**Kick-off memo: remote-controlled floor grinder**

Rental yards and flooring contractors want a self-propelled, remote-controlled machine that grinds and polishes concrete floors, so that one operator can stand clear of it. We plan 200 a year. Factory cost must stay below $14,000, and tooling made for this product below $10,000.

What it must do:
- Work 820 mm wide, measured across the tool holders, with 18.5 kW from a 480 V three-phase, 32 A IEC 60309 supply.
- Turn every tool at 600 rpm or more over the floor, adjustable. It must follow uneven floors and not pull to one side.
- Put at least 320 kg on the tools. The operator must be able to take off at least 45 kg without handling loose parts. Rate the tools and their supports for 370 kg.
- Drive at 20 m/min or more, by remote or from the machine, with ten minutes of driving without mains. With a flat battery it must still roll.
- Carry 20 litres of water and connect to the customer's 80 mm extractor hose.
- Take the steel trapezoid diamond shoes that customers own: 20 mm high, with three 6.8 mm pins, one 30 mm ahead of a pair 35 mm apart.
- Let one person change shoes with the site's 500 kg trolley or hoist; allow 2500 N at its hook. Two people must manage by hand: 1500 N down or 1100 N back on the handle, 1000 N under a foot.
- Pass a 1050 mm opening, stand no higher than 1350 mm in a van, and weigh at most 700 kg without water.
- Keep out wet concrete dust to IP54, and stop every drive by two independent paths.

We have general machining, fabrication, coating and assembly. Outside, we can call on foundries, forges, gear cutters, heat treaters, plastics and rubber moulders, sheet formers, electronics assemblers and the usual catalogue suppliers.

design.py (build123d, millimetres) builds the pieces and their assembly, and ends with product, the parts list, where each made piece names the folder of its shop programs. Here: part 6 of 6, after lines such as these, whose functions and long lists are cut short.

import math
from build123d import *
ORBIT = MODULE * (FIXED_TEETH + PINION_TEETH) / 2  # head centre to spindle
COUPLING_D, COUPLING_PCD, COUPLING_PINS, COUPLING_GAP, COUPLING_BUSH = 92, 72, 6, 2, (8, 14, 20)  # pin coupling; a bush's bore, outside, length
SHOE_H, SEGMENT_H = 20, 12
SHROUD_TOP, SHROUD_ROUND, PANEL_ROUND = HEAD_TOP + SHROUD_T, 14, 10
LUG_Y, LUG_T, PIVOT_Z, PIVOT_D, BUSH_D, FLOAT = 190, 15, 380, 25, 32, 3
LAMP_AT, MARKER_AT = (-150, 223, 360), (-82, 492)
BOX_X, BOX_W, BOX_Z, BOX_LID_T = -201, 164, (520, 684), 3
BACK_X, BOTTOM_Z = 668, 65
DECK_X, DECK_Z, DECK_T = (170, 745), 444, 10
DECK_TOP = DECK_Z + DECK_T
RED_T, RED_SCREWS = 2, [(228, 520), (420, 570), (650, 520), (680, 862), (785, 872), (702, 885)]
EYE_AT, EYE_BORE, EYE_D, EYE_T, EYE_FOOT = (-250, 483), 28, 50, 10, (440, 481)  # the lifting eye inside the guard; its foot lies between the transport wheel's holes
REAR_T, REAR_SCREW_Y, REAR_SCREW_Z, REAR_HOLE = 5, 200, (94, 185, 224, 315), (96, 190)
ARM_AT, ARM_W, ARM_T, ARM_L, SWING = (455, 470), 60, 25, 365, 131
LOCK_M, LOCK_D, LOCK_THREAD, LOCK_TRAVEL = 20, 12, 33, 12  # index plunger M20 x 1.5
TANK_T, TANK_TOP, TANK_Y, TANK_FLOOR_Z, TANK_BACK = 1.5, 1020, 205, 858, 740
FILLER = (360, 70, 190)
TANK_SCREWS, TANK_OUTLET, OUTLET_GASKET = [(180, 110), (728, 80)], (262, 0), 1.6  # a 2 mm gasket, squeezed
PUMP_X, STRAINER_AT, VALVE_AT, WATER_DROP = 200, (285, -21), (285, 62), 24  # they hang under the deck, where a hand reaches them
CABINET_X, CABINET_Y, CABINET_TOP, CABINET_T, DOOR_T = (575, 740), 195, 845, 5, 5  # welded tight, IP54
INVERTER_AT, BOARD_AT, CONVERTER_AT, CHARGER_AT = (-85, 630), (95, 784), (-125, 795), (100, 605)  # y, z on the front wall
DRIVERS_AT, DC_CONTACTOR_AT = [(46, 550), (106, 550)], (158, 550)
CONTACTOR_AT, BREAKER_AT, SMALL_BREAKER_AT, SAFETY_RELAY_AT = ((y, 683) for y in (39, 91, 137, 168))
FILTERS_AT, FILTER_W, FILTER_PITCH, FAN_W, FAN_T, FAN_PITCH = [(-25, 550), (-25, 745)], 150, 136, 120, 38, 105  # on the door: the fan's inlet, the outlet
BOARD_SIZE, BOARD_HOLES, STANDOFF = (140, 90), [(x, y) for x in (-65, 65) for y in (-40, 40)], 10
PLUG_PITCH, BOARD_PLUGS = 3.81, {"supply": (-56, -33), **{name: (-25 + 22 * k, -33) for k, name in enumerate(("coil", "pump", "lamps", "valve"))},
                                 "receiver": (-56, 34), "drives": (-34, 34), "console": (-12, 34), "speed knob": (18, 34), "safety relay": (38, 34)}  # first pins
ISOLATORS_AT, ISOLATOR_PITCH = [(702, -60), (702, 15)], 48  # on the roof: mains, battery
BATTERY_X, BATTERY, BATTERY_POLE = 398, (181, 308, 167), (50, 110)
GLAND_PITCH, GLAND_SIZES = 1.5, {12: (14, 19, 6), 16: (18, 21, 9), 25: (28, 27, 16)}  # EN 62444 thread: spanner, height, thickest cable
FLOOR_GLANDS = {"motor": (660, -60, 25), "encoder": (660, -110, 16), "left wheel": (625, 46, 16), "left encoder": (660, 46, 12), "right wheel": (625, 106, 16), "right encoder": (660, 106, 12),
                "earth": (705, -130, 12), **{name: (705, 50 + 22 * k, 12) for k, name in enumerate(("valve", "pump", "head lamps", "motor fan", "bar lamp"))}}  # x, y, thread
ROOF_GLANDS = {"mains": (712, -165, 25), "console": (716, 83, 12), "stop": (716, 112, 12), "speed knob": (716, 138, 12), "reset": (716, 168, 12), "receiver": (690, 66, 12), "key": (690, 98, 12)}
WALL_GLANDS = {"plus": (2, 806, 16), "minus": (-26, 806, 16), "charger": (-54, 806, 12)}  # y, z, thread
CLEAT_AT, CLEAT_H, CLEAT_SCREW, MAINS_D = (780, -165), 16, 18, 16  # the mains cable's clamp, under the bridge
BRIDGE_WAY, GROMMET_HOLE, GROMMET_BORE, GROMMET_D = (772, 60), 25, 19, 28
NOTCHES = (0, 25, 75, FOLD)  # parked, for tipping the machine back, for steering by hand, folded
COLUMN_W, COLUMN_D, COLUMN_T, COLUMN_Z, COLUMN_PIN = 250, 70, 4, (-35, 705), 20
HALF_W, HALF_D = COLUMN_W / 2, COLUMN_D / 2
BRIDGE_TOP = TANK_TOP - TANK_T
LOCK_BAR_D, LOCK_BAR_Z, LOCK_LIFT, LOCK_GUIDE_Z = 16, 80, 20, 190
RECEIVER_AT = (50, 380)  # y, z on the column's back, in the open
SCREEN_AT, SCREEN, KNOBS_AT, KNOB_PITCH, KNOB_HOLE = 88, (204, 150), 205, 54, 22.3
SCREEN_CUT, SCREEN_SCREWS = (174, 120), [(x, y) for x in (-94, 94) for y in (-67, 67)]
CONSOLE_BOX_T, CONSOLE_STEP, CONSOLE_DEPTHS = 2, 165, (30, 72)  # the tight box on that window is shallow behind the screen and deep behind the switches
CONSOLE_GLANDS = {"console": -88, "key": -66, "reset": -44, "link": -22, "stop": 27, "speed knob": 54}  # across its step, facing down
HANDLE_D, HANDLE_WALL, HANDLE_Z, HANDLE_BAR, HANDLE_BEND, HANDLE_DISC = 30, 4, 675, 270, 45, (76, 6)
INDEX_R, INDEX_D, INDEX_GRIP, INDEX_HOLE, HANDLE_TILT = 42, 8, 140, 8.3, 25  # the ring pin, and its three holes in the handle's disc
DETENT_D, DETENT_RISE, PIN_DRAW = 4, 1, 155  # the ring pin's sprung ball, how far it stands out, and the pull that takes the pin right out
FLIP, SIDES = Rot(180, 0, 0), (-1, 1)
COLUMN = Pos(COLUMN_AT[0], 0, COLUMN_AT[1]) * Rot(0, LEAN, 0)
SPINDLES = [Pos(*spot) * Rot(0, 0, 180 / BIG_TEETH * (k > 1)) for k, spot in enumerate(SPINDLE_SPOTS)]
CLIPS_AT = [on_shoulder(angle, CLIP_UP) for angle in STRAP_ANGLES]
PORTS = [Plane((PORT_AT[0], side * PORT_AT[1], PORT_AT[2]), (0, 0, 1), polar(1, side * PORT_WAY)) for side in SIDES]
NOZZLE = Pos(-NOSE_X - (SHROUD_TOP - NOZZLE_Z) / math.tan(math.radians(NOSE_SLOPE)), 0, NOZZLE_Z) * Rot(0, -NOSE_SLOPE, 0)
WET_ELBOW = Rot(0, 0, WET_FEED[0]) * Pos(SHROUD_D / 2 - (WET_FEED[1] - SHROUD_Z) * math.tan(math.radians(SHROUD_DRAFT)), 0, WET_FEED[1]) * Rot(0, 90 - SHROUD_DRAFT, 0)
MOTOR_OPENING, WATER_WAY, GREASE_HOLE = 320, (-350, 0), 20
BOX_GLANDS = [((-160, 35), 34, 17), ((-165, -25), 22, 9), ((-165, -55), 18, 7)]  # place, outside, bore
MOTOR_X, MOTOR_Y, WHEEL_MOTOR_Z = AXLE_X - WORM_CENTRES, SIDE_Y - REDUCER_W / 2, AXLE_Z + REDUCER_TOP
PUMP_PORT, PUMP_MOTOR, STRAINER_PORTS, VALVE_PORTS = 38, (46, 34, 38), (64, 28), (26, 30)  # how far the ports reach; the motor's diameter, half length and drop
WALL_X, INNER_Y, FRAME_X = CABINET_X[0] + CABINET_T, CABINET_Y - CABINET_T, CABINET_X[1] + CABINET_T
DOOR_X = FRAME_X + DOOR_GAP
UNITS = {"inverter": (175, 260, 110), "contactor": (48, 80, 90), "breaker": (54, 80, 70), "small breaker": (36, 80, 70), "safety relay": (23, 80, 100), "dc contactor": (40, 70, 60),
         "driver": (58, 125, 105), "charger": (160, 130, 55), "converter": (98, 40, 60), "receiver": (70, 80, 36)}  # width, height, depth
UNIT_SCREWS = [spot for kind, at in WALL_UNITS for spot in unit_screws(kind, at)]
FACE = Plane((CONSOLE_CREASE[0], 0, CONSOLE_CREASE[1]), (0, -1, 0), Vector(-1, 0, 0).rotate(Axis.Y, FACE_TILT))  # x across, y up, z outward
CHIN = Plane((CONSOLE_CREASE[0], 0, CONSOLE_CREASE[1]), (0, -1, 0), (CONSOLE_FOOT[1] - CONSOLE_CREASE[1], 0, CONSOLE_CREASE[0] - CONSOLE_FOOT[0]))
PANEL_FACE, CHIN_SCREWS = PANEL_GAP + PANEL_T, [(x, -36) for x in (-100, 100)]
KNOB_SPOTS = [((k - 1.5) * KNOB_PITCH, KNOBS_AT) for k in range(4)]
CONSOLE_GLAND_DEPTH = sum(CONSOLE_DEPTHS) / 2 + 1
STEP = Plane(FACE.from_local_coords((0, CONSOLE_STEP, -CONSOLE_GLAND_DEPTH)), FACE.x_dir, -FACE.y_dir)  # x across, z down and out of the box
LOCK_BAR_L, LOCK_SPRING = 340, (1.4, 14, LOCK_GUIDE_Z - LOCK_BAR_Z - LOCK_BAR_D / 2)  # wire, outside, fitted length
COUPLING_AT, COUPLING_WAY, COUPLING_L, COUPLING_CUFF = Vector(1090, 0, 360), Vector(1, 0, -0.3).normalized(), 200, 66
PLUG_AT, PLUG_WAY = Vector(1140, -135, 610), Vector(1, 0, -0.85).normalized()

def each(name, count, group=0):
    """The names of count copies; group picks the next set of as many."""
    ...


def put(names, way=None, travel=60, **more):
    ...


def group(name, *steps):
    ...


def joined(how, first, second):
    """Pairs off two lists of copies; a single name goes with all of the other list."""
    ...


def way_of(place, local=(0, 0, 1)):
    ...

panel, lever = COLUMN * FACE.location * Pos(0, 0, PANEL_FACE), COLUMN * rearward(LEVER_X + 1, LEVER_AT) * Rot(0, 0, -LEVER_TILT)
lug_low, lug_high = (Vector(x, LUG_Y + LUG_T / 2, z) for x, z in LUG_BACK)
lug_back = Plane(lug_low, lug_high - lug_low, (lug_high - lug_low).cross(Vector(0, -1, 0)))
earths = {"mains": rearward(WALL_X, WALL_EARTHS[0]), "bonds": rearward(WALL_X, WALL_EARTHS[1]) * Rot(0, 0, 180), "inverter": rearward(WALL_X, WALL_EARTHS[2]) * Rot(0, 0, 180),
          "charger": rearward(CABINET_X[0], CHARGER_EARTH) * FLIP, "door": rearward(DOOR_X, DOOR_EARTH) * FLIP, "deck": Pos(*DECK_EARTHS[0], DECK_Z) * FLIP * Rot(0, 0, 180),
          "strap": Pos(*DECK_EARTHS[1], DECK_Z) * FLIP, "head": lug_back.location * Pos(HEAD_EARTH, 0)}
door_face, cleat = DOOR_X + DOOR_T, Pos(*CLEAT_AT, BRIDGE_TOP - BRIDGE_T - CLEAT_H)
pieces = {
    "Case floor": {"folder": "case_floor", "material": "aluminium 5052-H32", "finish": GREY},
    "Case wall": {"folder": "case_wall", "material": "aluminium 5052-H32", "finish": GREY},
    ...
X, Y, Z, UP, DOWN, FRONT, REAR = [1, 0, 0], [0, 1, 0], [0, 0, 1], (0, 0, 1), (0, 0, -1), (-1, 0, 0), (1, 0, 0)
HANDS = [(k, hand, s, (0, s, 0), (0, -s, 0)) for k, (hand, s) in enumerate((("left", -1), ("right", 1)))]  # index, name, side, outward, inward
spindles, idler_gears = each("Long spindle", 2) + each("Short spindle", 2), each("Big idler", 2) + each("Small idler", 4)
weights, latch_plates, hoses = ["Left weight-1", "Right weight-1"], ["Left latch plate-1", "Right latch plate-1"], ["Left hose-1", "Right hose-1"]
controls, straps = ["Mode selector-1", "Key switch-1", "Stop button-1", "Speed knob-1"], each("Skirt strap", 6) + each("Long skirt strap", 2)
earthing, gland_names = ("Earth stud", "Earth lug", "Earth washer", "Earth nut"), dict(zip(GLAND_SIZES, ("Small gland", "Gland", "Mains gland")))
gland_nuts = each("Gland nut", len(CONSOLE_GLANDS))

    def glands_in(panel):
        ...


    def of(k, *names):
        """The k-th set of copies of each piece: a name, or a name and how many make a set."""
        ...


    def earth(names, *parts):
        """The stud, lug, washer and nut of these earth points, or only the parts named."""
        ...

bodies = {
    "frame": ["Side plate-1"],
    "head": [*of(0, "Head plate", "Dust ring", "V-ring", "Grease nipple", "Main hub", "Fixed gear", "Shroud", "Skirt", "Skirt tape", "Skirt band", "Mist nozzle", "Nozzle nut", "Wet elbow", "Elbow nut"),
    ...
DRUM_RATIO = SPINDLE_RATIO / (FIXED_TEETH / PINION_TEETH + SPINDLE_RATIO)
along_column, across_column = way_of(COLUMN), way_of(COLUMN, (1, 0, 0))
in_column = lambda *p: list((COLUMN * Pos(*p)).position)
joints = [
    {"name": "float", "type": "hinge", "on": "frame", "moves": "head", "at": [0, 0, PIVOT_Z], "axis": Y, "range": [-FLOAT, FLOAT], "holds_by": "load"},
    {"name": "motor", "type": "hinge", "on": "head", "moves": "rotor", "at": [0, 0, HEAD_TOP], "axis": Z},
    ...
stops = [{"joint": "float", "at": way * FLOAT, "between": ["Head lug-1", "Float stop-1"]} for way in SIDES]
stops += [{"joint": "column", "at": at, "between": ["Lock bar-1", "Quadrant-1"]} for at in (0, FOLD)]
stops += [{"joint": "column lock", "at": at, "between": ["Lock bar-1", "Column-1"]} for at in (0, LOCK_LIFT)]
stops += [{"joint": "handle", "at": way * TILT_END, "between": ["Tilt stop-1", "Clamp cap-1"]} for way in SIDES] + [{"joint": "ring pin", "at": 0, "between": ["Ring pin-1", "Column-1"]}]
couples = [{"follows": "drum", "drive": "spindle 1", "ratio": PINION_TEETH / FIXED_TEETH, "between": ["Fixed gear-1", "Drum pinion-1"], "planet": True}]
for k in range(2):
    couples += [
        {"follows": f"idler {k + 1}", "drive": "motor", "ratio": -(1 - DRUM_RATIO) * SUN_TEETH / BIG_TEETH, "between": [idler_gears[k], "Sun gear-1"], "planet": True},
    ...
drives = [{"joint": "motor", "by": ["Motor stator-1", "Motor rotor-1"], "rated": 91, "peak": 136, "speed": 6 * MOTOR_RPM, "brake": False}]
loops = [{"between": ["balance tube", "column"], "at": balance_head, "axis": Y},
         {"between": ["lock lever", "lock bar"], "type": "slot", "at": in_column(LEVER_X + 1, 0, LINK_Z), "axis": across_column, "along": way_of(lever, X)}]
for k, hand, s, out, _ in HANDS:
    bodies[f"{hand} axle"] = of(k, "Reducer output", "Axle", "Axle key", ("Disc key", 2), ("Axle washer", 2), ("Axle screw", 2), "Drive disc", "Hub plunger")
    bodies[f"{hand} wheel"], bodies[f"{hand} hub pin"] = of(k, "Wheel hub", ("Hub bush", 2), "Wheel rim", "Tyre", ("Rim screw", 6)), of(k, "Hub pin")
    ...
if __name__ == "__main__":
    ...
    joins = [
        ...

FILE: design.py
        *joined("press", "Case floor-1", each("Idler pin", 6)), *joined("press", each("Idler pin", 6), each("Idler bearing inner", 12)), *joined("press", idler_gears, each("Idler bearing outer", 12)),
        *joined("press", "Holder-1", ["Motor seal-1", *each("Main bearing inner", 2)]), *joined("press", "Main hub-1", each("Main bearing outer", 2)),
        *joined("press", "Sun shaft-1", ["Tip bearing inner-1", "Sun bearing inner-1", *each("Coupling bush", COUPLING_PINS)]), *joined("press", "Coupling hub-1", each("Coupling pin", COUPLING_PINS)),
        *joined("press", "Head plate-1", each("Fixed gear dowel", 2)), *joined("press", "Case rim-1", each("Lid dowel", 2)), *joined("press", "Handle disc-1", "Tilt stop-1"), *joined("press", "Dust ring-1", "V-ring-1"), *joined("press", each("Side plate", 2), each("Float stop", 2)),
        *joined("press", each("Head lug", 2), each("Pivot bush", 2)), *joined("press", each("Arm", 2), each("Arm bush", 2)), *joined("press", each("Side plate", 2), each("Arm pin", 2)), *joined("press", each("Wheel hub", 2), each("Hub bush", 4)),
        *joined("press", each("Side plate", 2), each("Guard dowel", 2)),
        *joined("press", each("Red panel", 2), each("Panel nut", 2 * len(RED_SCREWS))), *joined("press", "Shroud-1", each("Clip insert", 16)),  # the inserts are melted in
        *joined("snap", each("Bore circlip", 4), each("Spindle housing", 4)), *joined("snap", each("Gear circlip", 4), spindles), *joined("snap", each("Pinion circlip", 2), each("Long spindle", 2)), *joined("snap", each("Pivot circlip", 2), each("Pivot pin", 2)),
        *joined("snap", each("Column circlip", 2), each("Column pin", 2)), *joined("snap", each("Bearing circlip", 4), spindles), *joined("snap", ["Holder circlip-1", "Nose circlip-1"], "Holder-1"),
        *joined("snap", "Sun circlip-1", "Sun shaft-1"),
        *joined("glue", each("Damping pad", 4), each("Pad bush", 24)), *joined("glue", "Door-1", "Door gasket-1"), *joined("glue", ["Guard-1", "Column-1"], each("Tipping sign", 2)), *joined("glue", "Shroud-1", each("Dust port", 2)),
        *joined("magnet", each("Diamond shoe", 12), each("Magnet", 24)[::2]), *joined("sew", "Skirt-1", [*straps, "Skirt tape-1", "Skirt band-1"]), *joined("rests", "Tank lid-1", "Tank spine-1"),
        *joined("glue", ["Bar lamp-1", "Screen-1", *each("Spot lamp", 2)], ["Bar lens-1", "Screen glass-1", *each("Lamp lens", 2)]),  # bonded as sold
        *joined("clamp", each("Hose clip", 3) + each("Cuff clip", 2) + ["Coupling clip-1"], [*hoses, "Outlet hose-1", *each("Hose cuff", 2), "Hose coupling-1"]),
        *joined("press", "Dust tee-1", [*hoses, "Outlet hose-1"]), *joined("press", "Outlet hose-1", "Hose coupling-1"), *joined("press", each("Dust port", 2), each("Hose cuff", 2)),  # pushed on by hand
    ]

    def bearing(name, numbers, way, travel=60):
        return put([f"{name} {ring}-{n}" for n in numbers for ring in ("inner", "outer")], way, travel)

    def stud(names, way, travel=20):
        return put(earth(names, earthing[0]), way, travel)

    def earthed(names, way, travel=20):
        return [put(earth(names, part), way, travel) for part in earthing[1:]]

    head_steps = [put("Case floor-1"), put("Case wall-1", UP), put("Case rim-1", UP), put(each("Lid dowel", 2), UP), put(each("Idler pin", 6), UP), put(each("Plug ring", 2), DOWN), put(each("Oil plug", 2), DOWN)]
    for k, spindle in enumerate(spindles):
        head_steps += [
            group(f"spindle {k + 1}", put(spindle), bearing("Lower bearing", [k + 1], DOWN, 70), put(of(k, "Bearing circlip"), DOWN), put(of(k, "Flange key", "Gear key"), way_of(SPINDLES[k], X), 30),
                  put(of(k, "Spindle housing"), DOWN, 80), put(of(k, "Bore circlip"), UP, 200), put(of(k, "Spindle seal"), DOWN), put(of(k, "Housing O-ring"), UP, 220)),
            put(f"@spindle {k + 1}", DOWN, 220), put(of(k, ("Screw ring", 4)), UP), put(of(k, ("Housing screw", 4)), UP), put(of(k, "Spindle gear"), UP, 180), put(of(k, "Gear circlip"), UP, 150),
        ]
    for k, gear in enumerate(idler_gears):
        head_steps += [group(f"idler {k + 1}", put(gear), bearing("Idler bearing", [2 * k + 1], DOWN), put(of(k, "Idler spacer"), UP), bearing("Idler bearing", [2 * k + 2], UP)), put(f"@idler {k + 1}", UP, 90)]
    head_steps += [put(each("Idler sleeve", 6), UP), put(each("Pin O-ring", 6), UP), put("Lid O-ring-1", UP, 120), put("Case lid-1", UP, 120), put(each("Lid screw", 16), UP), put("Breather-1", UP)]
    for k, cover in enumerate(each("Tower seal", 2) + each("Tower plug", 2)):
        head_steps += [bearing("Upper bearing", [k + 1], UP, 90), group(f"tower {k + 1}", put(of(k, "Tower")), put(of(k, "Spigot O-ring"), DOWN), put(cover, UP)), put(f"@tower {k + 1}", UP, 120)]
    head_steps += [
        put(each("Tower screw", 16), UP), put(each("Pinion key", 2), REAR, 15), put(each("Drum pinion", 2), UP), put(each("Pinion circlip", 2), UP),
        group("holder", put("Holder-1"), put("Motor seal-1", UP, 130), put("Holder O-ring-1", DOWN), group("sun shaft", put("Sun shaft-1"), put(each("Coupling bush", COUPLING_PINS), UP)), put("@sun shaft", UP, 220),
              bearing("Sun bearing", [1], DOWN, 100), put("Nose circlip-1", DOWN, 90), put("Sun key-1", REAR, 20)),
        put("@holder", UP, 120), put(each("Holder screw", 8), UP, 100),
        group("head plate", put("Head plate-1"), put("Dust ring-1", DOWN), put(each("Head lug", 2), UP), stud("head", lug_back.z_dir), put("V-ring-1", DOWN), put("Grease nipple-1", UP), *(put(of(k, "Pivot bush"), out) for k, _, _, out, _ in HANDS),
              put("Fixed gear-1", DOWN, 120), put(each("Fixed gear screw", 8), DOWN), put(each("Fixed gear dowel", 2), UP),
              group("hub", put("Main hub-1"), bearing("Main bearing", [1], DOWN), put("Main spacer-1", UP), bearing("Main bearing", [2], UP)), put("@hub", DOWN, 120), put(each("Hub screw", 8), DOWN, 90)),
        put("@head plate", UP, 120), put("Holder circlip-1", UP),
        group("shroud", put("Shroud-1"), *(put(of(k, "Dust port"), PORTS[k].z_dir, 90) for k in range(2)), put("Mist nozzle-1", way_of(NOZZLE)), put("Nozzle nut-1", way_of(NOZZLE, DOWN), 25),
              put("Wet elbow-1", way_of(WET_ELBOW)), put("Elbow nut-1", way_of(WET_ELBOW, DOWN), 25), *(put(of(k, ("Clip insert", 2)), way_of(clip), 30) for k, clip in enumerate(CLIPS_AT))),
        put("@shroud", UP, 520), put(each("Shroud washer", 6), UP), put(each("Shroud screw", 6), UP),
        group("motor", put(of(0, "Motor housing", "Motor stator", "Motor rotor", "Motor encoder", "Motor fan", "Fan grille")), put("Motor key-1", REAR, 20),
              group("coupling hub", put("Coupling hub-1"), put(each("Coupling pin", COUPLING_PINS), DOWN)), put("@coupling hub", DOWN, 90), put("Coupling screw-1", REAR, 30)),
        put("@motor", UP, 520), put(each("Motor bolt", 4), UP, 480),
        put("Sun gear-1", DOWN, 120), put("Sun circlip-1", DOWN, 90),
        bearing("Tip bearing", [1], DOWN), group("centre cap", put("Centre cap-1"), put("Cap O-ring-1", UP)), put("@centre cap", DOWN), put(each("Centre screw", 4), DOWN),
        put(each("Tool flange", 4), DOWN), put(each("Spindle washer", 4), DOWN), put(each("Spindle screw", 4), DOWN),
    ]
    for k in range(4):
        head_steps += [
            group(f"tool plate {k + 1}", put(of(k, "Damping pad")), put(of(k, ("Pad bush", 6)), UP), put(of(k, "Tool plate"), DOWN), put(of(k, ("Plate bolt", 3)), UP),
                  put(of(k, ("Magnet", 6)), DOWN), put(of(k, ("Magnet screw", 6)), DOWN)),
            put(f"@tool plate {k + 1}", DOWN),
        ]
    head_steps += [put(each("Flange bolt", 12), DOWN), put(each("Diamond shoe", 12), DOWN), put("Skirt-1", DOWN, 160), put("Skirt band-1", in_place="tied"), put("Skirt tape-1", FRONT), put(straps, in_place="threaded")]
    for k, clip in enumerate(CLIPS_AT):
        head_steps += [put(of(k, name), way_of(clip), 30) for name in (("Clip spacer", 2), "Strap clip", ("Clip screw", 2))]
    head_steps += [
        put(each("Spot lamp", 2) + each("Lamp lens", 2), FRONT), put(each("Lamp screw", 2), UP, 30), *(put(of(k, "Marker lamp"), into, 14) for k, _, _, _, into in HANDS), *earthed("head", lug_back.z_dir),
        put("Box gasket-1", FRONT), put("Box lid-1", FRONT), put(each("Box screw", 4), FRONT), put("Motor cap-1", UP, 160), *(put(of(k, ("Cap screw", 2)), out, 30) for k, _, _, out, _ in HANDS),
    ]

    forward, panel_way, chin_way, step_way = [-v for v in across_column], way_of(panel), way_of(COLUMN * CHIN.location), way_of(COLUMN * STEP.location)
    behind_panel, down_column = [-v for v in panel_way], [-v for v in along_column]
    off_step, out_of_back = [12 * v for v in step_way], [90 * v for v in across_column]
    order = [
        put("Deck-1"), put(each("Tee hanger", 2), DOWN), put("Dust tee-1", DOWN), stud("deck strap", DOWN),
        put("Side plate-1", (0, -1, 0)), put("Bridge-1", Y), put("Side plate-2", Y), put(each("Quadrant", 2), UP), put("Balance bracket-1", REAR),
        put("Drive guard-1", DOWN, 200), put("Foot bar-1", REAR, 100), put(each("Rear strip", 2), REAR), *(put(of(k, "Arm rest"), out) for k, _, _, out, _ in HANDS),
    ]

    for k, hand, s, out, into in HANDS:
        order += [
            put(of(k, "Arm pin"), into, 80), group(f"{hand} panel", put(of(k, "Red panel")), put(of(k, ("Panel nut", len(RED_SCREWS))), into)), put(f"@{hand} panel", into), put(of(k, ("Panel screw", len(RED_SCREWS)), ("Spare screw", 2)), out),
            put(of(k, "Latch block"), out), put(of(k, ("Block screw", 2)), into), put(of(k, "Arm stop"), out), put(of(k, "Stop screw"), out), put(of(k, "Guard dowel"), out),
        ]
    order += [
        group("cabinet", put("Cabinet-1"), *(put(of(k, "Cabinet side"), out) for k, _, _, out, _ in HANDS), stud("mains bonds inverter", REAR, 200), stud("charger", FRONT), put("Lock keeper-1", REAR), put("Door frame-1", REAR), put(each("Hinge pin", 2), (0, -1, 0)),
              put(glands_in("roof"), UP), put(glands_in("wall"), FRONT), *earthed("mains bonds inverter", REAR, 200), *earthed("charger", FRONT),
              put(each("Standoff", 4), REAR, 200), put("Control board-1", REAR, 200), put(each("Board screw", 4), REAR, 200),
              put(of(0, "Contactor", "Breaker", "Small breaker", "Safety relay", "Battery contactor", ("Wheel driver", 2), "Converter"), REAR, 200), put(each("Unit screw", len(UNIT_SCREWS)), REAR, 200),
              put(["Isolator-1", "Battery switch-1"], path=[[0, 0, -15], [100, 0, 0]]), put(["Isolator knob-1", "Battery switch knob-1"], UP), put(each("Isolator screw", 8), UP),
              put("Inverter gasket-1", FRONT), put("Inverter-1", FRONT, 140), put(each("Inverter screw", 6), FRONT, 100), put("Charger-1", FRONT), put(each("Charger screw", 4), FRONT)),
        put("@cabinet", REAR, 450), put(each("Cabinet screw", 4), DOWN, 20), put(glands_in("floor"), path=[[0, 0, -100], [300, 0, 0]]), put("Bridge grommet-1", UP), put("Hook screw-1", (0, -1, 0)), *earthed("deck strap", DOWN),
        put("Cable cleat-1", DOWN), put("Cable cleat-2", DOWN), put(each("Cleat screw", 2), DOWN),
        put(each("Battery stop", 2), UP, 220), put(each("Battery stop screw", 4), DOWN, 30),
        put("Battery-1", UP, 30), put("Battery strap-1", UP, 220), put(each("Strap screw", 2), UP), put(["Mist pump-1", "Strainer-1", "Water valve-1"], DOWN), put(each("Pump screw", 6), DOWN),
        group("tank", put("Tank floor-1"), put("Tank spine-1", UP), put("Left tank side-1", (0, -1, 0)), put("Right tank side-1", (0, 1, 0)), put("Outlet gasket-1", DOWN), put("Tank outlet-1", DOWN),
              put("Outlet nut-1", path=[[0, 0, 20], [FILLER[0] - TANK_OUTLET[0], 0, 0], [0, 0, 200]])),
        put("@tank", path=[[0, 0, 12], [-20, 0, 0], [0, 0, 700]]), put(each("Tank screw", 4), UP, 20), put("Tank lid-1", UP),
    ]
    for k, hand, s, out, into in HANDS:
        order += [
            group(f"{hand} drive", put(of(k, "Reducer case", "Reducer worm", "Reducer output")), group(f"{hand} motor", put(of(k, "Wheel motor", "Wheel rotor")), put(of(k, "Rotor key"), REAR, 15)),
                  put(f"@{hand} motor", UP), put(of(k, ("Wheel motor screw", 4)), UP, 150)),
            put(f"@{hand} drive", path=[[0, -s * 60, 0], [300, 0, 0]]), put(of(k, "Axle flange"), out), put(of(k, ("Reducer screw", 4)), out),
            group(f"{hand} axle", put(of(k, "Axle")), put(of(k, "Axle key"), REAR, 20)), put(f"@{hand} axle", out, 150), put(each("Axle washer", 1, 2 * k), into), put(each("Axle screw", 1, 2 * k), into),
            group(f"{hand} wheel", put(of(k, "Wheel hub")), put(each("Hub bush", 1, 2 * k), into), put(each("Hub bush", 1, 2 * k + 1), out), put(of(k, "Wheel rim", "Tyre"), out, 90), put(of(k, ("Rim screw", 6)), out)),
            put(f"@{hand} wheel", out, 100), put(of(2 * k, "Disc key"), REAR, 15), put(of(2 * k + 1, "Disc key"), FRONT, 15), put(of(k, "Drive disc"), out),
            put(each("Axle washer", 1, 2 * k + 1), out), put(each("Axle screw", 1, 2 * k + 1), out),
            put(of(k, "Hub plunger", "Hub pin"), out),
        ]
    order += [
        group("rear plate", put("Rear plate-1"), put(["Bar lamp-1", "Bar lens-1"], REAR), put(each("Bar lamp screw", 2), REAR)), put("@rear plate", REAR, 200), put(each("Rear screw", 8), REAR),
        group("head", *head_steps), put("@head", path=[[0, 0, -5], [-600, 0, 0]]),
    ]
    for k, hand, s, out, into in HANDS:
        order += [put(of(2 * k, "Pivot shims"), FRONT, 90), put(of(k, "Pivot pin"), out, 70), put(of(2 * k + 1, "Pivot shims"), into, 20),
                  put(of(k, "Pivot washer"), into, 20), put(of(k, "Pivot circlip"), into, 20), put(of(k, "Float stop"), into, 45),
                  put(latch_plates[k], out), put(of(k, "Latch screw", "Float screw"), out, 70)]
    order += [group("guard", put("Guard-1"), put("Lifting eye-1", REAR), put("Tipping sign-1", FRONT)), put("@guard", UP, 480), *(put(of(k, ("Guard screw", 2)), out) for k, _, _, out, _ in HANDS)]
    for k, hand, s, out, into in HANDS:
        order += [
            group(f"{hand} arm", put(of(k, "Arm")), put(of(k, "Arm lug"), into), put(of(k, "Arm bush"), into), put(weights[k], out), put(of(k, ("Weight bolt", 2)), out), put(of(k, "Name plate"), out),
                  put(of(k, ("Name screw", 2)), out), put(of(k, "Weight plunger", "Weight pin"), out), put(of(k, "Weight roller"), into), put(of(k, "Roller screw"), into)),
            put(f"@{hand} arm", out), put(of(k, "Arm washer"), out), put(of(k, "Arm screw"), out), put(of(k, "Strut foot", "Strut tube", "Strut rod", "Strut head"), out),
        ]
    order += [
        group("column", put("Column-1"), put(each("Pivot boss", 2), across_column, 90), put(["Lock guide-1", "Lever boss-1", "Balance lug-1"], across_column, 90), put(each("Clamp base", 2), across_column, 90),
              put(each("Index cheek", 2), across_column, 90), put(each("Column rib", 2), forward),
              group("console", group("console box", put("Console box-1"), *(put(of(k, "Console box side"), out) for k, _, _, out, _ in HANDS)), put("@console box"), put("Console-1", panel_way, 130)),
              put("@console", forward, 90), put("Console top-1", along_column),
              put(glands_in("console")[0], path=[off_step, [0, -30, 0], out_of_back]), put(glands_in("console")[1:], path=[off_step, out_of_back]), put(gland_nuts, path=[[-12 * v for v in step_way], [90 * v for v in panel_way]]),
              put("Lock rod-1", down_column, 460), put("Lock spring-1", down_column, 230), put("Lock bar-1", Y, LOCK_BAR_L, aside={"Lock rod-1": [30 * v for v in along_column]}),
              put("Lock rod nut-1", down_column, 20), put("Rod head-1", along_column, 30),
              put("Lock lever-1", Y, 230), put(each("Lever screw", 2), across_column),
              group("handle", put("Handle bar-1"), put("Handle disc-1", Y, 150), put("Handle-1", along_column)), put("@handle", across_column, 90), put(each("Clamp cap", 2), across_column), put(each("Clamp screw", 8), across_column),
              put("Tilt stop-1", Y, 130), put("Tipping sign-2", (0, -1, 0)), put(["Ring pin-1", "Detent ball-1"], (0, -1, 0), PIN_DRAW),
              group("screen panel", put("Screen panel-1"), put(["Screen-1", "Screen glass-1"], panel_way), put(controls, panel_way), put(each("Control nut", 4) + each("Screen screw", 4), behind_panel)),
              put("Panel gasket-1", panel_way), put(each("Panel spacer", 4), panel_way), put(each("Panel spacer", 6)[4:], chin_way),
              put("@screen panel", panel_way), put(each("Console screw", 4), panel_way), put(each("Console screw", 6)[4:], chin_way)),
        put("@column", along_column, 200), *(put(of(k, "Column pin"), out, 55) for k, _, _, out, _ in HANDS), *(put(of(k, "Column circlip"), into, 20) for k, _, _, _, into in HANDS),
        put(of(0, "Balance foot", "Balance rod", "Balance tube", "Balance head"), Y, 12),
        group("cover", put("Column cover-1"), put("Radio receiver-1", across_column), put(each("Receiver screw", 2), across_column), put(each("Receiver nut", 2), forward)),
        put("@cover", across_column), put(each("Cover screw", 6), across_column),
        group("door", put("Door-1"), put(each("Hinge socket", 2), (0, -1, 0)), stud("door", FRONT), *earthed("door", FRONT), put("Door gasket-1", FRONT), put(["Lock barrel-1", "Lock plug-1"], REAR), put("Lock nut-1", FRONT, 40),
              *(put(of(0, name), FRONT) for name in ("Lock tongue", "Tongue washer", "Tongue screw", "Cabinet fan", ("Fan screw", 4))), *(put(of(0, name), REAR) for name in (("Fan filter", 2), ("Filter grille", 2), ("Grille screw", 8)))),
        put("@door", path=[[0, 0, 19], [100, 0, 0]]), put("Door stop-1", REAR), put(each("Door stop screw", 2), UP, 20),
        *(put(of(k, "Hose cuff"), PORTS[k].z_dir, 70) for k in range(2)), put([*hoses, "Outlet hose-1"], in_place="threaded"), put("Hose coupling-1", COUPLING_WAY), put(each("Hose clip", 3) + each("Cuff clip", 2) + ["Coupling clip-1"], in_place="opened"), put("Hose strap-1", in_place="tied"), put("Hanger screw-1", REAR, 20),
    ]

    def cable(d, *points, finish="black rubber"):
        """From corner to corner, each on the body last named, in the widest bends that fit between them."""
        body, route, stations = "frame", [], []
        for p in points:
            if isinstance(p, str):
                body = p
            else:
                route.append((body, (COLUMN * Pos(*p)).position if body in ("column", "ring pin") else Vector(p)))
        legs = [b - a for (_, a), (_, b) in zip(route, route[1:])]
        ways = [leg.normalized() for leg in (legs[0], *legs, legs[-1])]
        leans = [math.tan(math.radians(a.get_angle(b)) / 2) + 1e-6 for a, b in zip(ways, ways[1:])]
        radii = [leg.length / (a + b) for leg, a, b in zip(legs, leans, leans[1:])]
        for k, (body, at) in enumerate(route):
            before, radius, a, b = route[max(k - 1, 0)][0], min(radii[max(k - 1, 0):k + 1]) * (leans[k] > 1e-3), ways[k], ways[k + 1]
            crown = [(body, at + (b - a).normalized() * radius * (math.hypot(1, leans[k]) - 1), (a + b).normalized())] if leans[k] > 0.4 and before == body else []
            for on, spot, way in ((before, at - a * radius * leans[k], a), *crown, (body, at + b * radius * leans[k], b)):
                if stations and (spot - stations[-1][1]).length < 1:
                    stations.pop()
                stations.append((on, spot, way))
        return {"d": d, "finish": finish, "through": [[on, [round(v, 2) for v in spot], [round(v, 4) for v in way]] for on, spot, way in stations]}

    def down_through(gland, above, below):
        x, y, size = FLOOR_GLANDS[gland]
        return [(x, y, z) for z in (above, DECK_TOP + 4, DECK_TOP - GLAND_SIZES[size][1], below)]

    def up_through(gland, below, above):
        return [(*ROOF_GLANDS[gland][:2], z) for z in (below, CABINET_TOP - 6, CABINET_TOP + 20, above)]

    def out_through(gland, inside, outside):
        return [(x, *WALL_GLANDS[gland][:2]) for x in (inside, WALL_X, CABINET_X[0] - 20, outside)]

    def up_into(gland, start):
        return [(*BOX_GLANDS[gland][0], z) for z in (start, BOX_Z[0] - 30, BOX_Z[0] + 6)]

    def behind(x, y, depth):
        """Behind the console's face, in the column's frame."""
        return tuple(FACE.from_local_coords((x, y, -depth)))

    def to_column(gland, below, dx, dy):
        """Up through the cabinet's roof, the bridge and the column's hinge, behind the lock bar."""
        y = BRIDGE_WAY[1] + dy
        return [*up_through(gland, below, 895), *((BRIDGE_WAY[0] + dx, y, z) for z in (965, BRIDGE_TOP - 2, BRIDGE_TOP + 18 - dx / 2)), (804, y, 1047 - dx),
                "column", (20 + dx, y, 0), (20 + dx, y, 120), (dx - 14, y, 280)]

    def into_console(gland, below, above):
        """Up through a gland in the step of the console's box."""
        return [behind(CONSOLE_GLANDS[gland], CONSOLE_STEP + up, CONSOLE_GLAND_DEPTH) for up in (-below, -20, 6, above)]

    def to_unit(spot, dx=0, dy=0, depth=CONSOLE_GLAND_DEPTH):
        """Into a switch's contact block."""
        return [behind(spot[0] + dx, spot[1] + dy, deep) for deep in (depth, 36 - PANEL_FACE)]

    def to_screen(x, top, depth=14):
        """Down into a socket in the screen's upper edge."""
        return [behind(x, up, depth) for up in (top, SCREEN_AT + SCREEN_CUT[1] / 2)]

    def plug(name, far, pin=0):
        """Out of a socket on the control board, as far as x = far."""
        u, v = BOARD_PLUGS[name]
        return [(x, BOARD_AT[0] + u + pin * PLUG_PITCH, BOARD_AT[1] + v) for x in (WALL_X + STANDOFF + 10, far)]

    def terminal(kind, at, dy, far):
        """Out of a unit's terminal row, as far as x = far."""
        _, height, depth = UNITS[kind]
        return [(x, at[0] + dy, at[1] - height / 2 + 7) for x in (WALL_X + depth - 12, far)]

    def front(kind, at, dy, dz, far):
        """Out of a socket in a unit's front."""
        return [(x, at[0] + dy, at[1] + dz) for x in (WALL_X + UNITS[kind][2], far)]

    def riser(gland, name, y, below, pin=0):
        """From a socket on the control board, down behind the door and out through the floor."""
        start, far = plug(name, DOOR_X - 10, pin)
        return [start, (700, *start[1:]), (far[0], y, 720), (far[0], y, 505), *down_through(gland, 478, below)]

    def lug_end(name, out):
        """Out of an earth lug's barrel."""
        return [tuple((earths[name] * Pos(-18 - a, 0, 4.5)).position) for a in (0, out)]

    (mains_x, mains_y, _), lamp_x, lamp_y = ROOF_GLANDS["mains"], LAMP_AT[0] + 20, LAMP_AT[1] - 26
    (row_top, inverter_top), (inverter_foot, driver_foot) = ([at[1] + way * UNITS[kind][1] / 2 for kind, at in units] for way, units in
                                                             ((1, (("breaker", BREAKER_AT), ("inverter", INVERTER_AT))), (-1, (("inverter", INVERTER_AT), ("driver", DRIVERS_AT[0])))))
    row_foot, driver_top, dc_contactor_top = row_top - UNITS["breaker"][1], driver_foot + UNITS["driver"][1], DC_CONTACTOR_AT[1] + UNITS["dc contactor"][1] / 2
    pole_x, pole_y, pole_z = BATTERY_X + BATTERY_POLE[0], BATTERY_POLE[1], DECK_TOP + BATTERY[2] + 14
    on_plug, on_coupling = (lambda a: tuple(PLUG_AT + PLUG_WAY * a)), (lambda a: tuple(COUPLING_AT + COUPLING_WAY * a))
    (switch_x, main_switch_y), (_, battery_switch_y), switch_foot = *ISOLATORS_AT, CABINET_TOP - CABINET_T - 48
    charger_x, cleat_z, water_z = CABINET_X[0] - UNITS["charger"][2], cleat.position.Z, DECK_Z - WATER_DROP
    GREEN, RED_LEAD, BLUE = "green rubber", "red rubber", "blue plastic"
    # Rails
    #   480 V 3~, from the plug, behind the site's type B residual-current breaker: cleat > gland > main switch > 32 A breaker > contactor > inverter;
    #     6 A breaker > charger and the main motor's fan, which runs on behind its grille to cool a stopped motor
    #   earth, 6 mm2: from the gland to a welded stud of its own; from further studs to the inverter's PE terminal, the charger's case, the door and the deck.
    #     The motor cable's fourth core runs on from that PE terminal to the motor, and a flexible strap from the deck bridges the head's pivots
    #   48 V 40 A, from the battery with its 60 A fuse, which the charger feeds at 6 A: battery switch > battery contactor > both wheel drivers; battery switch > converter.
    #     The battery's minus goes to the first driver's terminal, and on from there to the second driver and the converter
    #   24 V 6 A, from the converter, which the key switches on: cabinet fan and control board, and through it screen, receiver, safety relay, coils, pump, valve and lamps; 5 V 0.5 A on the board
    # Loads and inputs
    #   main motor, 29 A: inverter, 4 x 6 mm2; its encoder and thermistor: inverter, 8 mm cable
    #   wheel motors, 20 A and 60 A peak: one driver each, 4 x 2.5 mm2; their encoders: the same driver, 6 mm cable. Their worms lock, so there are no brakes
    #   stop button: each of its two contacts, in series with one of the receiver's two stop relays, feeds one channel of the safety relay. In manual, the selector bridges the receiver's relays, and the board ignores the radio
    #   reset loop, all in series: safety relay > key's reset contact > safety relay's loop terminal > mains contactor's mirror contact > battery contactor's mirror contact > safety relay
    #   safety relay: it closes when that loop is made and broken by the key. Its first contact feeds STOP_24 on the board (contactor coil, drivers' safe torque off),
    #     its second the battery contactor's coil, its third the inverter's safe torque off; so either of two paths stops each drive
    #   screen, key and selector: board, one 6 mm cable through the column; stop circuit, reset, receiver, speed knob and the key's enable have cables of their own
    #   inverter and drivers: RS-485 from the board; this and the coil's lead end on 24 V terminals, which those units isolate from their mains
    cables = [
        cable(MAINS_D, (2100, mains_y, MAINS_D / 2), on_plug((MAINS_D / 2 - PLUG_AT.Z) / PLUG_WAY.Z), on_plug(182), on_plug(0), on_plug(-270), (845, mains_y, cleat_z), (CLEAT_AT[0] + 28, mains_y, cleat_z),
              (CLEAT_AT[0] - 15, mains_y, cleat_z), *up_through("mains", CABINET_TOP - 10, cleat_z)[::-1]),
        *(cable(d, on_plug(a), on_plug(b), finish=finish) for d, a, b, finish in ((56, 20, 100, "light grey plastic"), (46, 100, 170, "black plastic"))),  # IEC 60309 plug and connector
        cable(10, (mains_x, mains_y, CABINET_TOP - 10), (mains_x, mains_y, 803), (mains_x, main_switch_y - 29, 803)),
        cable(10, (switch_x, main_switch_y, switch_foot), (switch_x, main_switch_y, 705), *front("breaker", BREAKER_AT, 0, 22, switch_x)[::-1]),
        cable(10, *terminal("breaker", BREAKER_AT, 10, 702), *front("contactor", CONTACTOR_AT, 0, -13, 702)[::-1]),
        cable(10, *terminal("contactor", CONTACTOR_AT, -9, 728), (728, -110, 650), *terminal("inverter", INVERTER_AT, -25, 728)[::-1]),
        cable(5, (630, 100, row_top), (630, 100, 740), (630, 137, 740), (630, 137, row_top)),
        cable(6, *terminal("small breaker", SMALL_BREAKER_AT, -8, 724), (724, 129, 700), (724, 100, 768), (724, -50, 768), (724, -78, 768), (680, -78, 768), (650, -54, 768), *out_through("charger", 622, 532), (532, 60, 760), (545, 60, CHARGER_AT[1] + 65)),
        # earth
        cable(4, (mains_x - 5, mains_y - 5, CABINET_TOP - 10), (mains_x - 5, mains_y - 5, 812), (680, -183, 770), (WALL_X + 4.5, -183, 520), *lug_end("mains", 15)[::-1], finish=GREEN),
        cable(4, *lug_end("bonds", 16), (690, -80, 474), (715, -178, 490), (722, -178, 560), "door", (738, -150, 570), (DOOR_X - 4.5, -174, 600), *lug_end("door", 16)[::-1], finish=GREEN),
        cable(4, *lug_end("bonds", 14), (640, -85, 488), *down_through("earth", 488, 415), (722, -175, 415), *lug_end("deck", 24)[::-1], finish=GREEN),
        cable(4, *lug_end("inverter", 16), (706, -16, 478), *terminal("inverter", INVERTER_AT, 69, 706)[::-1], finish=GREEN),
        cable(4, *lug_end("charger", 16), (548, 70, 500), (548, 70, CHARGER_AT[1] - UNITS["charger"][1] / 2), finish=GREEN),
        cable(6, *lug_end("strap", 30), (125, 190, 385), "head", (85, lug_low.Y, 385), *lug_end("head", 30)[::-1], finish=GREEN),
        # battery
        cable(6, (charger_x, 40, 645), (488, 40, 645), (488, -pole_y, pole_z - 6), (pole_x + 8, -pole_y, pole_z - 6)),
        cable(6, (charger_x, pole_y, 645), (500, pole_y, 645), (480, pole_y, pole_z - 6), (pole_x + 8, pole_y, pole_z - 6), finish=RED_LEAD),
        cable(8, *out_through("plus", switch_x - 29, pole_x), (pole_x, pole_y, 720), (pole_x, pole_y, pole_z), finish=RED_LEAD),
        cable(8, (640, 24, driver_top), (640, 8.7, 628), (640, 8.7, 642), (640, 8.7, 775), *out_through("minus", 640, pole_x), (pole_x, -pole_y, 720), (pole_x, -pole_y, pole_z)),
        cable(8, (712, 30, switch_foot), (712, 30, 735), (712, 158, 735), *front("dc contactor", DC_CONTACTOR_AT, 0, 20, 712)[::-1], finish=RED_LEAD),
        cable(8, *terminal("dc contactor", DC_CONTACTOR_AT, 2, 712), *front("driver", DRIVERS_AT[1], 0, -20, 712)[::-1], finish=RED_LEAD),
        cable(8, *front("driver", DRIVERS_AT[1], -15, 10, 711), *front("driver", DRIVERS_AT[0], -4, 10, 711)[::-1]),
        cable(6, (switch_x - 29, battery_switch_y, 834), (620, battery_switch_y, 834), (620, -100, 834), (620, -100, CONVERTER_AT[1] + 20)),
        cable(5, (628, 24, driver_top), (628, 8.7, 630), (628, 8.7, 760), (629, -12, 790), (629, -12, 826), (632, -116, 834), (632, -116, CONVERTER_AT[1] + 20)),
        cable(6, *terminal("converter", CONVERTER_AT, 35, 664), (664, 0, 784), *plug("supply", 664)[::-1]),
        cable(3, *terminal("converter", CONVERTER_AT, -30, 725), (728, -180, 700), (728, -180, 590), "door", (741, -140, 540), (741, -120, 560), (741, FILTERS_AT[0][0] - FAN_W / 2, 560)),
        # main motor
        cable(16, *down_through("motor", inverter_foot, 366), (520, 70, 410), (430, 100, 424), (330, 100, 424), (150, 140, 375), "head", (0, 152, 355), (-170, 152, 345), *up_into(0, 345)),
        cable(8, *down_through("encoder", inverter_foot, 402), (420, -115, 420), (330, -145, 424), (240, -145, 405), (150, -135, 375), "head", (0, -145, 355), (-165, -145, 345), *up_into(1, 345)),
        cable(6, *terminal("small breaker", SMALL_BREAKER_AT, 8, 700), (700, 145, 600), (730, 112, 560), (730, 112, 505), *down_through("motor fan", 478, 412), (683, 90, 412), (683, -100, 412), (683, -132, 412), (420, -128, 430), (330, -157, 430),
              (240, -157, 410), (150, -148, 380), "head", (0, -158, 362), (-178, -158, 360), *up_into(2, 360)),
        # wheel motors and their encoders
        *(cable(d, *down_through(f"{hand} {kind}", driver_foot, z), (610, s * MOTOR_Y, z), (MOTOR_X + reach, s * MOTOR_Y, z))
          for _, hand, s, _, _ in HANDS for kind, d, z, reach in (("wheel", 9, WHEEL_MOTOR_Z + 80, 40), ("encoder", 6, WHEEL_MOTOR_Z + 124, 36))),
        # signals
        cable(5, *plug("drives", 618), (618, 30, 785), (618, -20, 785), (618, -20, inverter_top)),
        cable(5, *plug("drives", 645, 2), (690, 66, 750), (720, 64, 690), *front("driver", DRIVERS_AT[0], 15, 48, 720)[::-1]),
        cable(5, *front("driver", DRIVERS_AT[0], 18, 30, 702), *front("driver", DRIVERS_AT[1], -8, 30, 702)[::-1]),
        cable(3, *plug("coil", 615), (615, CONTACTOR_AT[0], 741), (615, CONTACTOR_AT[0], row_top)),
        cable(5, *plug("safety relay", 622, 1), (622, SAFETY_RELAY_AT[0], 790), (622, SAFETY_RELAY_AT[0], row_top)),
        cable(3, *terminal("safety relay", SAFETY_RELAY_AT, 0, 692), (692, SAFETY_RELAY_AT[0], 610), (620, SAFETY_RELAY_AT[0], 610), (620, SAFETY_RELAY_AT[0], dc_contactor_top)),
        cable(4, (652, SAFETY_RELAY_AT[0], row_top), (652, SAFETY_RELAY_AT[0], 776), (652, -20, 776), (652, -20, inverter_top)),
        cable(6, *plug("console", 680, 2), *to_column("console", 808, 0, 5.2), *into_console("console", 70, 27), *to_screen(-58, CONSOLE_STEP + 27)),
        cable(6, *front("safety relay", SAFETY_RELAY_AT, 0, 28, 700), (700, 150, 760), *to_column("stop", 800, 5.3, -2.6), (-14, 40, 330), *into_console("stop", 100, 38), *to_unit(KNOB_SPOTS[2], 0, -2)[1:]),
        cable(5, *plug("receiver", 640), (665, 56, 818), *to_column("receiver", 818, -6, -1), *((x, RECEIVER_AT[0] + 6, RECEIVER_AT[1]) for x in (-26, -4, HALF_D + 3))),
        cable(3, *plug("speed knob", 650, 1), *to_column("speed knob", 818, -3, -6.5), (-22, 30, 325), *into_console("speed knob", 100, 20), *to_unit(KNOB_SPOTS[3])),
        cable(3, *front("converter", CONVERTER_AT, 0, 10, 658), (658, -60, 824), (658, 50, 828), (670, 98, 828), *to_column("key", 828, -0.7, -2), *into_console("key", 70, 16), *to_unit(KNOB_SPOTS[1], -5, 3, 58)),
        *(cable(3, "column", *to_screen(spot[0] + 5, KNOBS_AT - 28)[::-1], behind(spot[0] + 5, KNOBS_AT - 28, 44), *to_unit(spot, 5, -4, 44)) for spot in KNOB_SPOTS[:2]),
        cable(4, "column", *((x, RECEIVER_AT[0] - 6, RECEIVER_AT[1]) for x in (HALF_D + 3, -18)), *into_console("link", 60, 16), *to_unit(KNOB_SPOTS[2], -3, 5, 62)),
        cable(3, "column", *to_unit(KNOB_SPOTS[2], 4, 6, 44)[::-1], behind(0, KNOBS_AT + 20, 48), behind(-54, KNOBS_AT + 20, 48), *to_unit(KNOB_SPOTS[0], 0, 6, 44)),
        # reset loop
        cable(4, *front("safety relay", SAFETY_RELAY_AT, 0, 8, ROOF_GLANDS["reset"][0]), *to_column("reset", 800, 6.3, 3.6), *into_console("reset", 70, 20), *to_unit(KNOB_SPOTS[1], -3, -4)),
        cable(3, (668, SAFETY_RELAY_AT[0], row_top), (668, SAFETY_RELAY_AT[0], 740), (660, CONTACTOR_AT[0], 740), (660, CONTACTOR_AT[0], row_top)),
        cable(3, (632, CONTACTOR_AT[0], row_foot), (632, CONTACTOR_AT[0], 626), (632, DC_CONTACTOR_AT[0] - 10, 626), (632, DC_CONTACTOR_AT[0] - 10, dc_contactor_top)),
        cable(3, (604, SAFETY_RELAY_AT[0], dc_contactor_top), (604, SAFETY_RELAY_AT[0], row_foot)),
        # the ring pin's chain
        cable(2, "ring pin", (0, -HALF_W - 8, HANDLE_Z - INDEX_R - 27), "column", *((x, -HALF_W - out, HANDLE_Z - INDEX_R - drop) for x, out, drop in ((0, 12, 150), (14, 12, 150), (14, COLUMN_T + 1, 85))), finish="stainless steel"),
        # pump, valve and lamps
        cable(4, *riser("pump", "pump", 66, 402), (600, 20, 434), (250, 22, 434), (232, 52, 418), (PUMP_X, 56, DECK_Z - PUMP_MOTOR[2]), (PUMP_X, PUMP_MOTOR[1], DECK_Z - PUMP_MOTOR[2])),
        cable(4, *riser("valve", "valve", 52, 420), (600, 30, 436), (335, 30, 436), (335, VALVE_AT[1], 385), (VALVE_AT[0] + 14, VALVE_AT[1], 385)),
        cable(4, *riser("head lamps", "lamps", 96, 420), (640, 128, 420), (590, 128, 436), (330, 135, 436), (150, 160, 380), "head", (0, 172, 340), (lamp_x + 4, 172, 345), (lamp_x + 4, lamp_y, LAMP_AT[2] - 6)),
        cable(4, "head", (lamp_x - 4, lamp_y, LAMP_AT[2]), (lamp_x - 8, 175, LAMP_AT[2]), (-200, 140, 324), (-262, 0, 323), (-200, -130, 324), (lamp_x - 8, -175, LAMP_AT[2]), (lamp_x - 4, -lamp_y, LAMP_AT[2])),
        *(cable(3, "head", (lamp_x + 4, s * lamp_y, LAMP_AT[2] + 6), (lamp_x + 4, s * 178, LAMP_AT[2] + 10), (-90, s * (LUG_Y - 26), 430), (MARKER_AT[0], s * (LUG_Y - 26), MARKER_AT[1] - 18)) for s in SIDES),
        cable(4, *riser("bar lamp", "lamps", 122, 360, 1), (645, 140, 345), (645, 140, 310), (BACK_X - 4, 140, 310), (BACK_X + REAR_T, 140, 310)),
        # Water: tank > strainer > pump > mist nozzle, and strainer > valve > tools. The tank's hose is long enough to be led through the deck before the tank is set down.
        cable(10, (*TANK_OUTLET, TANK_FLOOR_Z - 62), (*TANK_OUTLET, 740), (255, 110, 650), (255, 60, 530), (255, -120, 580), (STRAINER_AT[0], -120, 480), (STRAINER_AT[0], -120, water_z), (STRAINER_AT[0], STRAINER_AT[1] - STRAINER_PORTS[0], water_z), finish=BLUE),
        cable(10, (STRAINER_AT[0] - STRAINER_PORTS[1], STRAINER_AT[1], water_z), (PUMP_X + PUMP_PORT, STRAINER_AT[1], water_z), finish=BLUE),
        cable(10, (STRAINER_AT[0], STRAINER_AT[1] + STRAINER_PORTS[1], water_z), (VALVE_AT[0], VALVE_AT[1] - VALVE_PORTS[0], water_z), finish=BLUE),

        cable(8, (VALVE_AT[0] + VALVE_PORTS[1], VALVE_AT[1], water_z), (412, VALVE_AT[1], water_z), (445, VALVE_AT[1], water_z), (445, VALVE_AT[1], 350), "head", *(tuple((WET_ELBOW * Pos(x, 0, 13)).position) for x in (-70, -26)), finish=BLUE),
        cable(6, (PUMP_X - PUMP_PORT, STRAINER_AT[1], water_z), (140, STRAINER_AT[1], water_z), (140, -168, 405), "head", (0, -172, 335), (-170, -172, 330), (-290, -60, 350),
              (*WATER_WAY, 355), (*WATER_WAY, SHROUD_TOP), *(tuple((NOZZLE * Pos(0, 0, z)).position) for z in (-56, -16)), finish=BLUE),
        cable(84, "hose end", on_coupling(COUPLING_L - 40), on_coupling(COUPLING_L + 120), "frame", (1750, 0, 42), (2100, 0, 42), finish="#d9cdb8 plastic"),
    ]

    product = {
        "name": "Remote-controlled planetary floor grinder, 820 mm",
        "yearly": 200,
        "pieces": pieces, "bodies": bodies, "joins": joins, "joints": joints, "stops": stops, "loops": loops, "couples": couples, "drives": drives,
        "rolls": {"along": list(FRONT), "wheels": [["left wheel", "Tyre-1"], ["right wheel", "Tyre-2"]]},
        "springs": [{"copy": "Lock spring-1", "from": ["lock bar", in_column(0, 0, LOCK_BAR_Z + LOCK_BAR_D / 2)], "to": ["column", in_column(0, 0, LOCK_GUIDE_Z)]}],
        "bends": [[hoses[k], end] for k in range(2) for end in of(k, "Hose cuff", "Cuff clip", "Dust port")],  # the hoses, clipped on their cuffs, follow the head as it floats
        "tools": [{"on": "Tool plate-1", "at": [ORBIT, 0, SHOE_H], "payload_kg": 1}],
        "cables": cables, "order": order,
        "tolerances": {"together": [["Head plate", "Fixed gear"]]},
        "show": [
            {"move": {"left pin": LOCK_TRAVEL, "right pin": LOCK_TRAVEL}, "seconds": 0.4},
            {"move": {"left weight": -SWING, "right weight": -SWING}, "seconds": 1.4},
            {"move": {"left pin": 0, "right pin": 0, "column": 0, "column lock": LOCK_LIFT}, "seconds": 0.4},
            {"move": {"column": NOTCHES[2]}, "seconds": 0.8},
            {"move": {"column": NOTCHES[2], "column lock": 0}, "light": True, "seconds": 0.3},
            {"move": {"motor": 360 / DRUM_RATIO / 2, "roll": 500}, "seconds": 3.5, "steady": True},
        ],
        "spec": {
            "grams": 622000, "volts": 480, "watts": 18500, "ip": 54,
            # For a shoe change one person hooks a lifting trolley or hoist into the lifting eye, with the column in its second notch, the handle in its rear hole and the weights latched forward,
            # raises the machine to its balance, and lets it down by the handle, on which it lies by its own weight. With the weights swung back, two people can also pull it over
            "loads": [{"on": "Handle-1", "newtons": 1500, "way": list(DOWN)}, {"on": "Handle-1", "newtons": 1100, "way": list(REAR)}, {"on": "Foot bar-1", "newtons": 1000, "way": list(DOWN)},
                      {"on": "Lifting eye-1", "newtons": 2500, "way": list(UP), "at": [EYE_AT[0], 0, EYE_AT[1] + EYE_BORE / 2]},
                      {"on": "Tool plate-1", "newtons": 910, "way": list(UP)},  # a quarter of 370 kg
                      {"joint": "motor", "newton_metres": 91}, *({"joint": f"{hand} wheel", "newton_metres": 110} for _, hand, *_ in HANDS)],
            "flows": [{"of": "air", "bar": 0.2, "in": list(port.from_local_coords((0, 0, 10))), "out": list(COUPLING_AT + COUPLING_WAY * 120), "bore": 35} for port in PORTS],
        },
    }
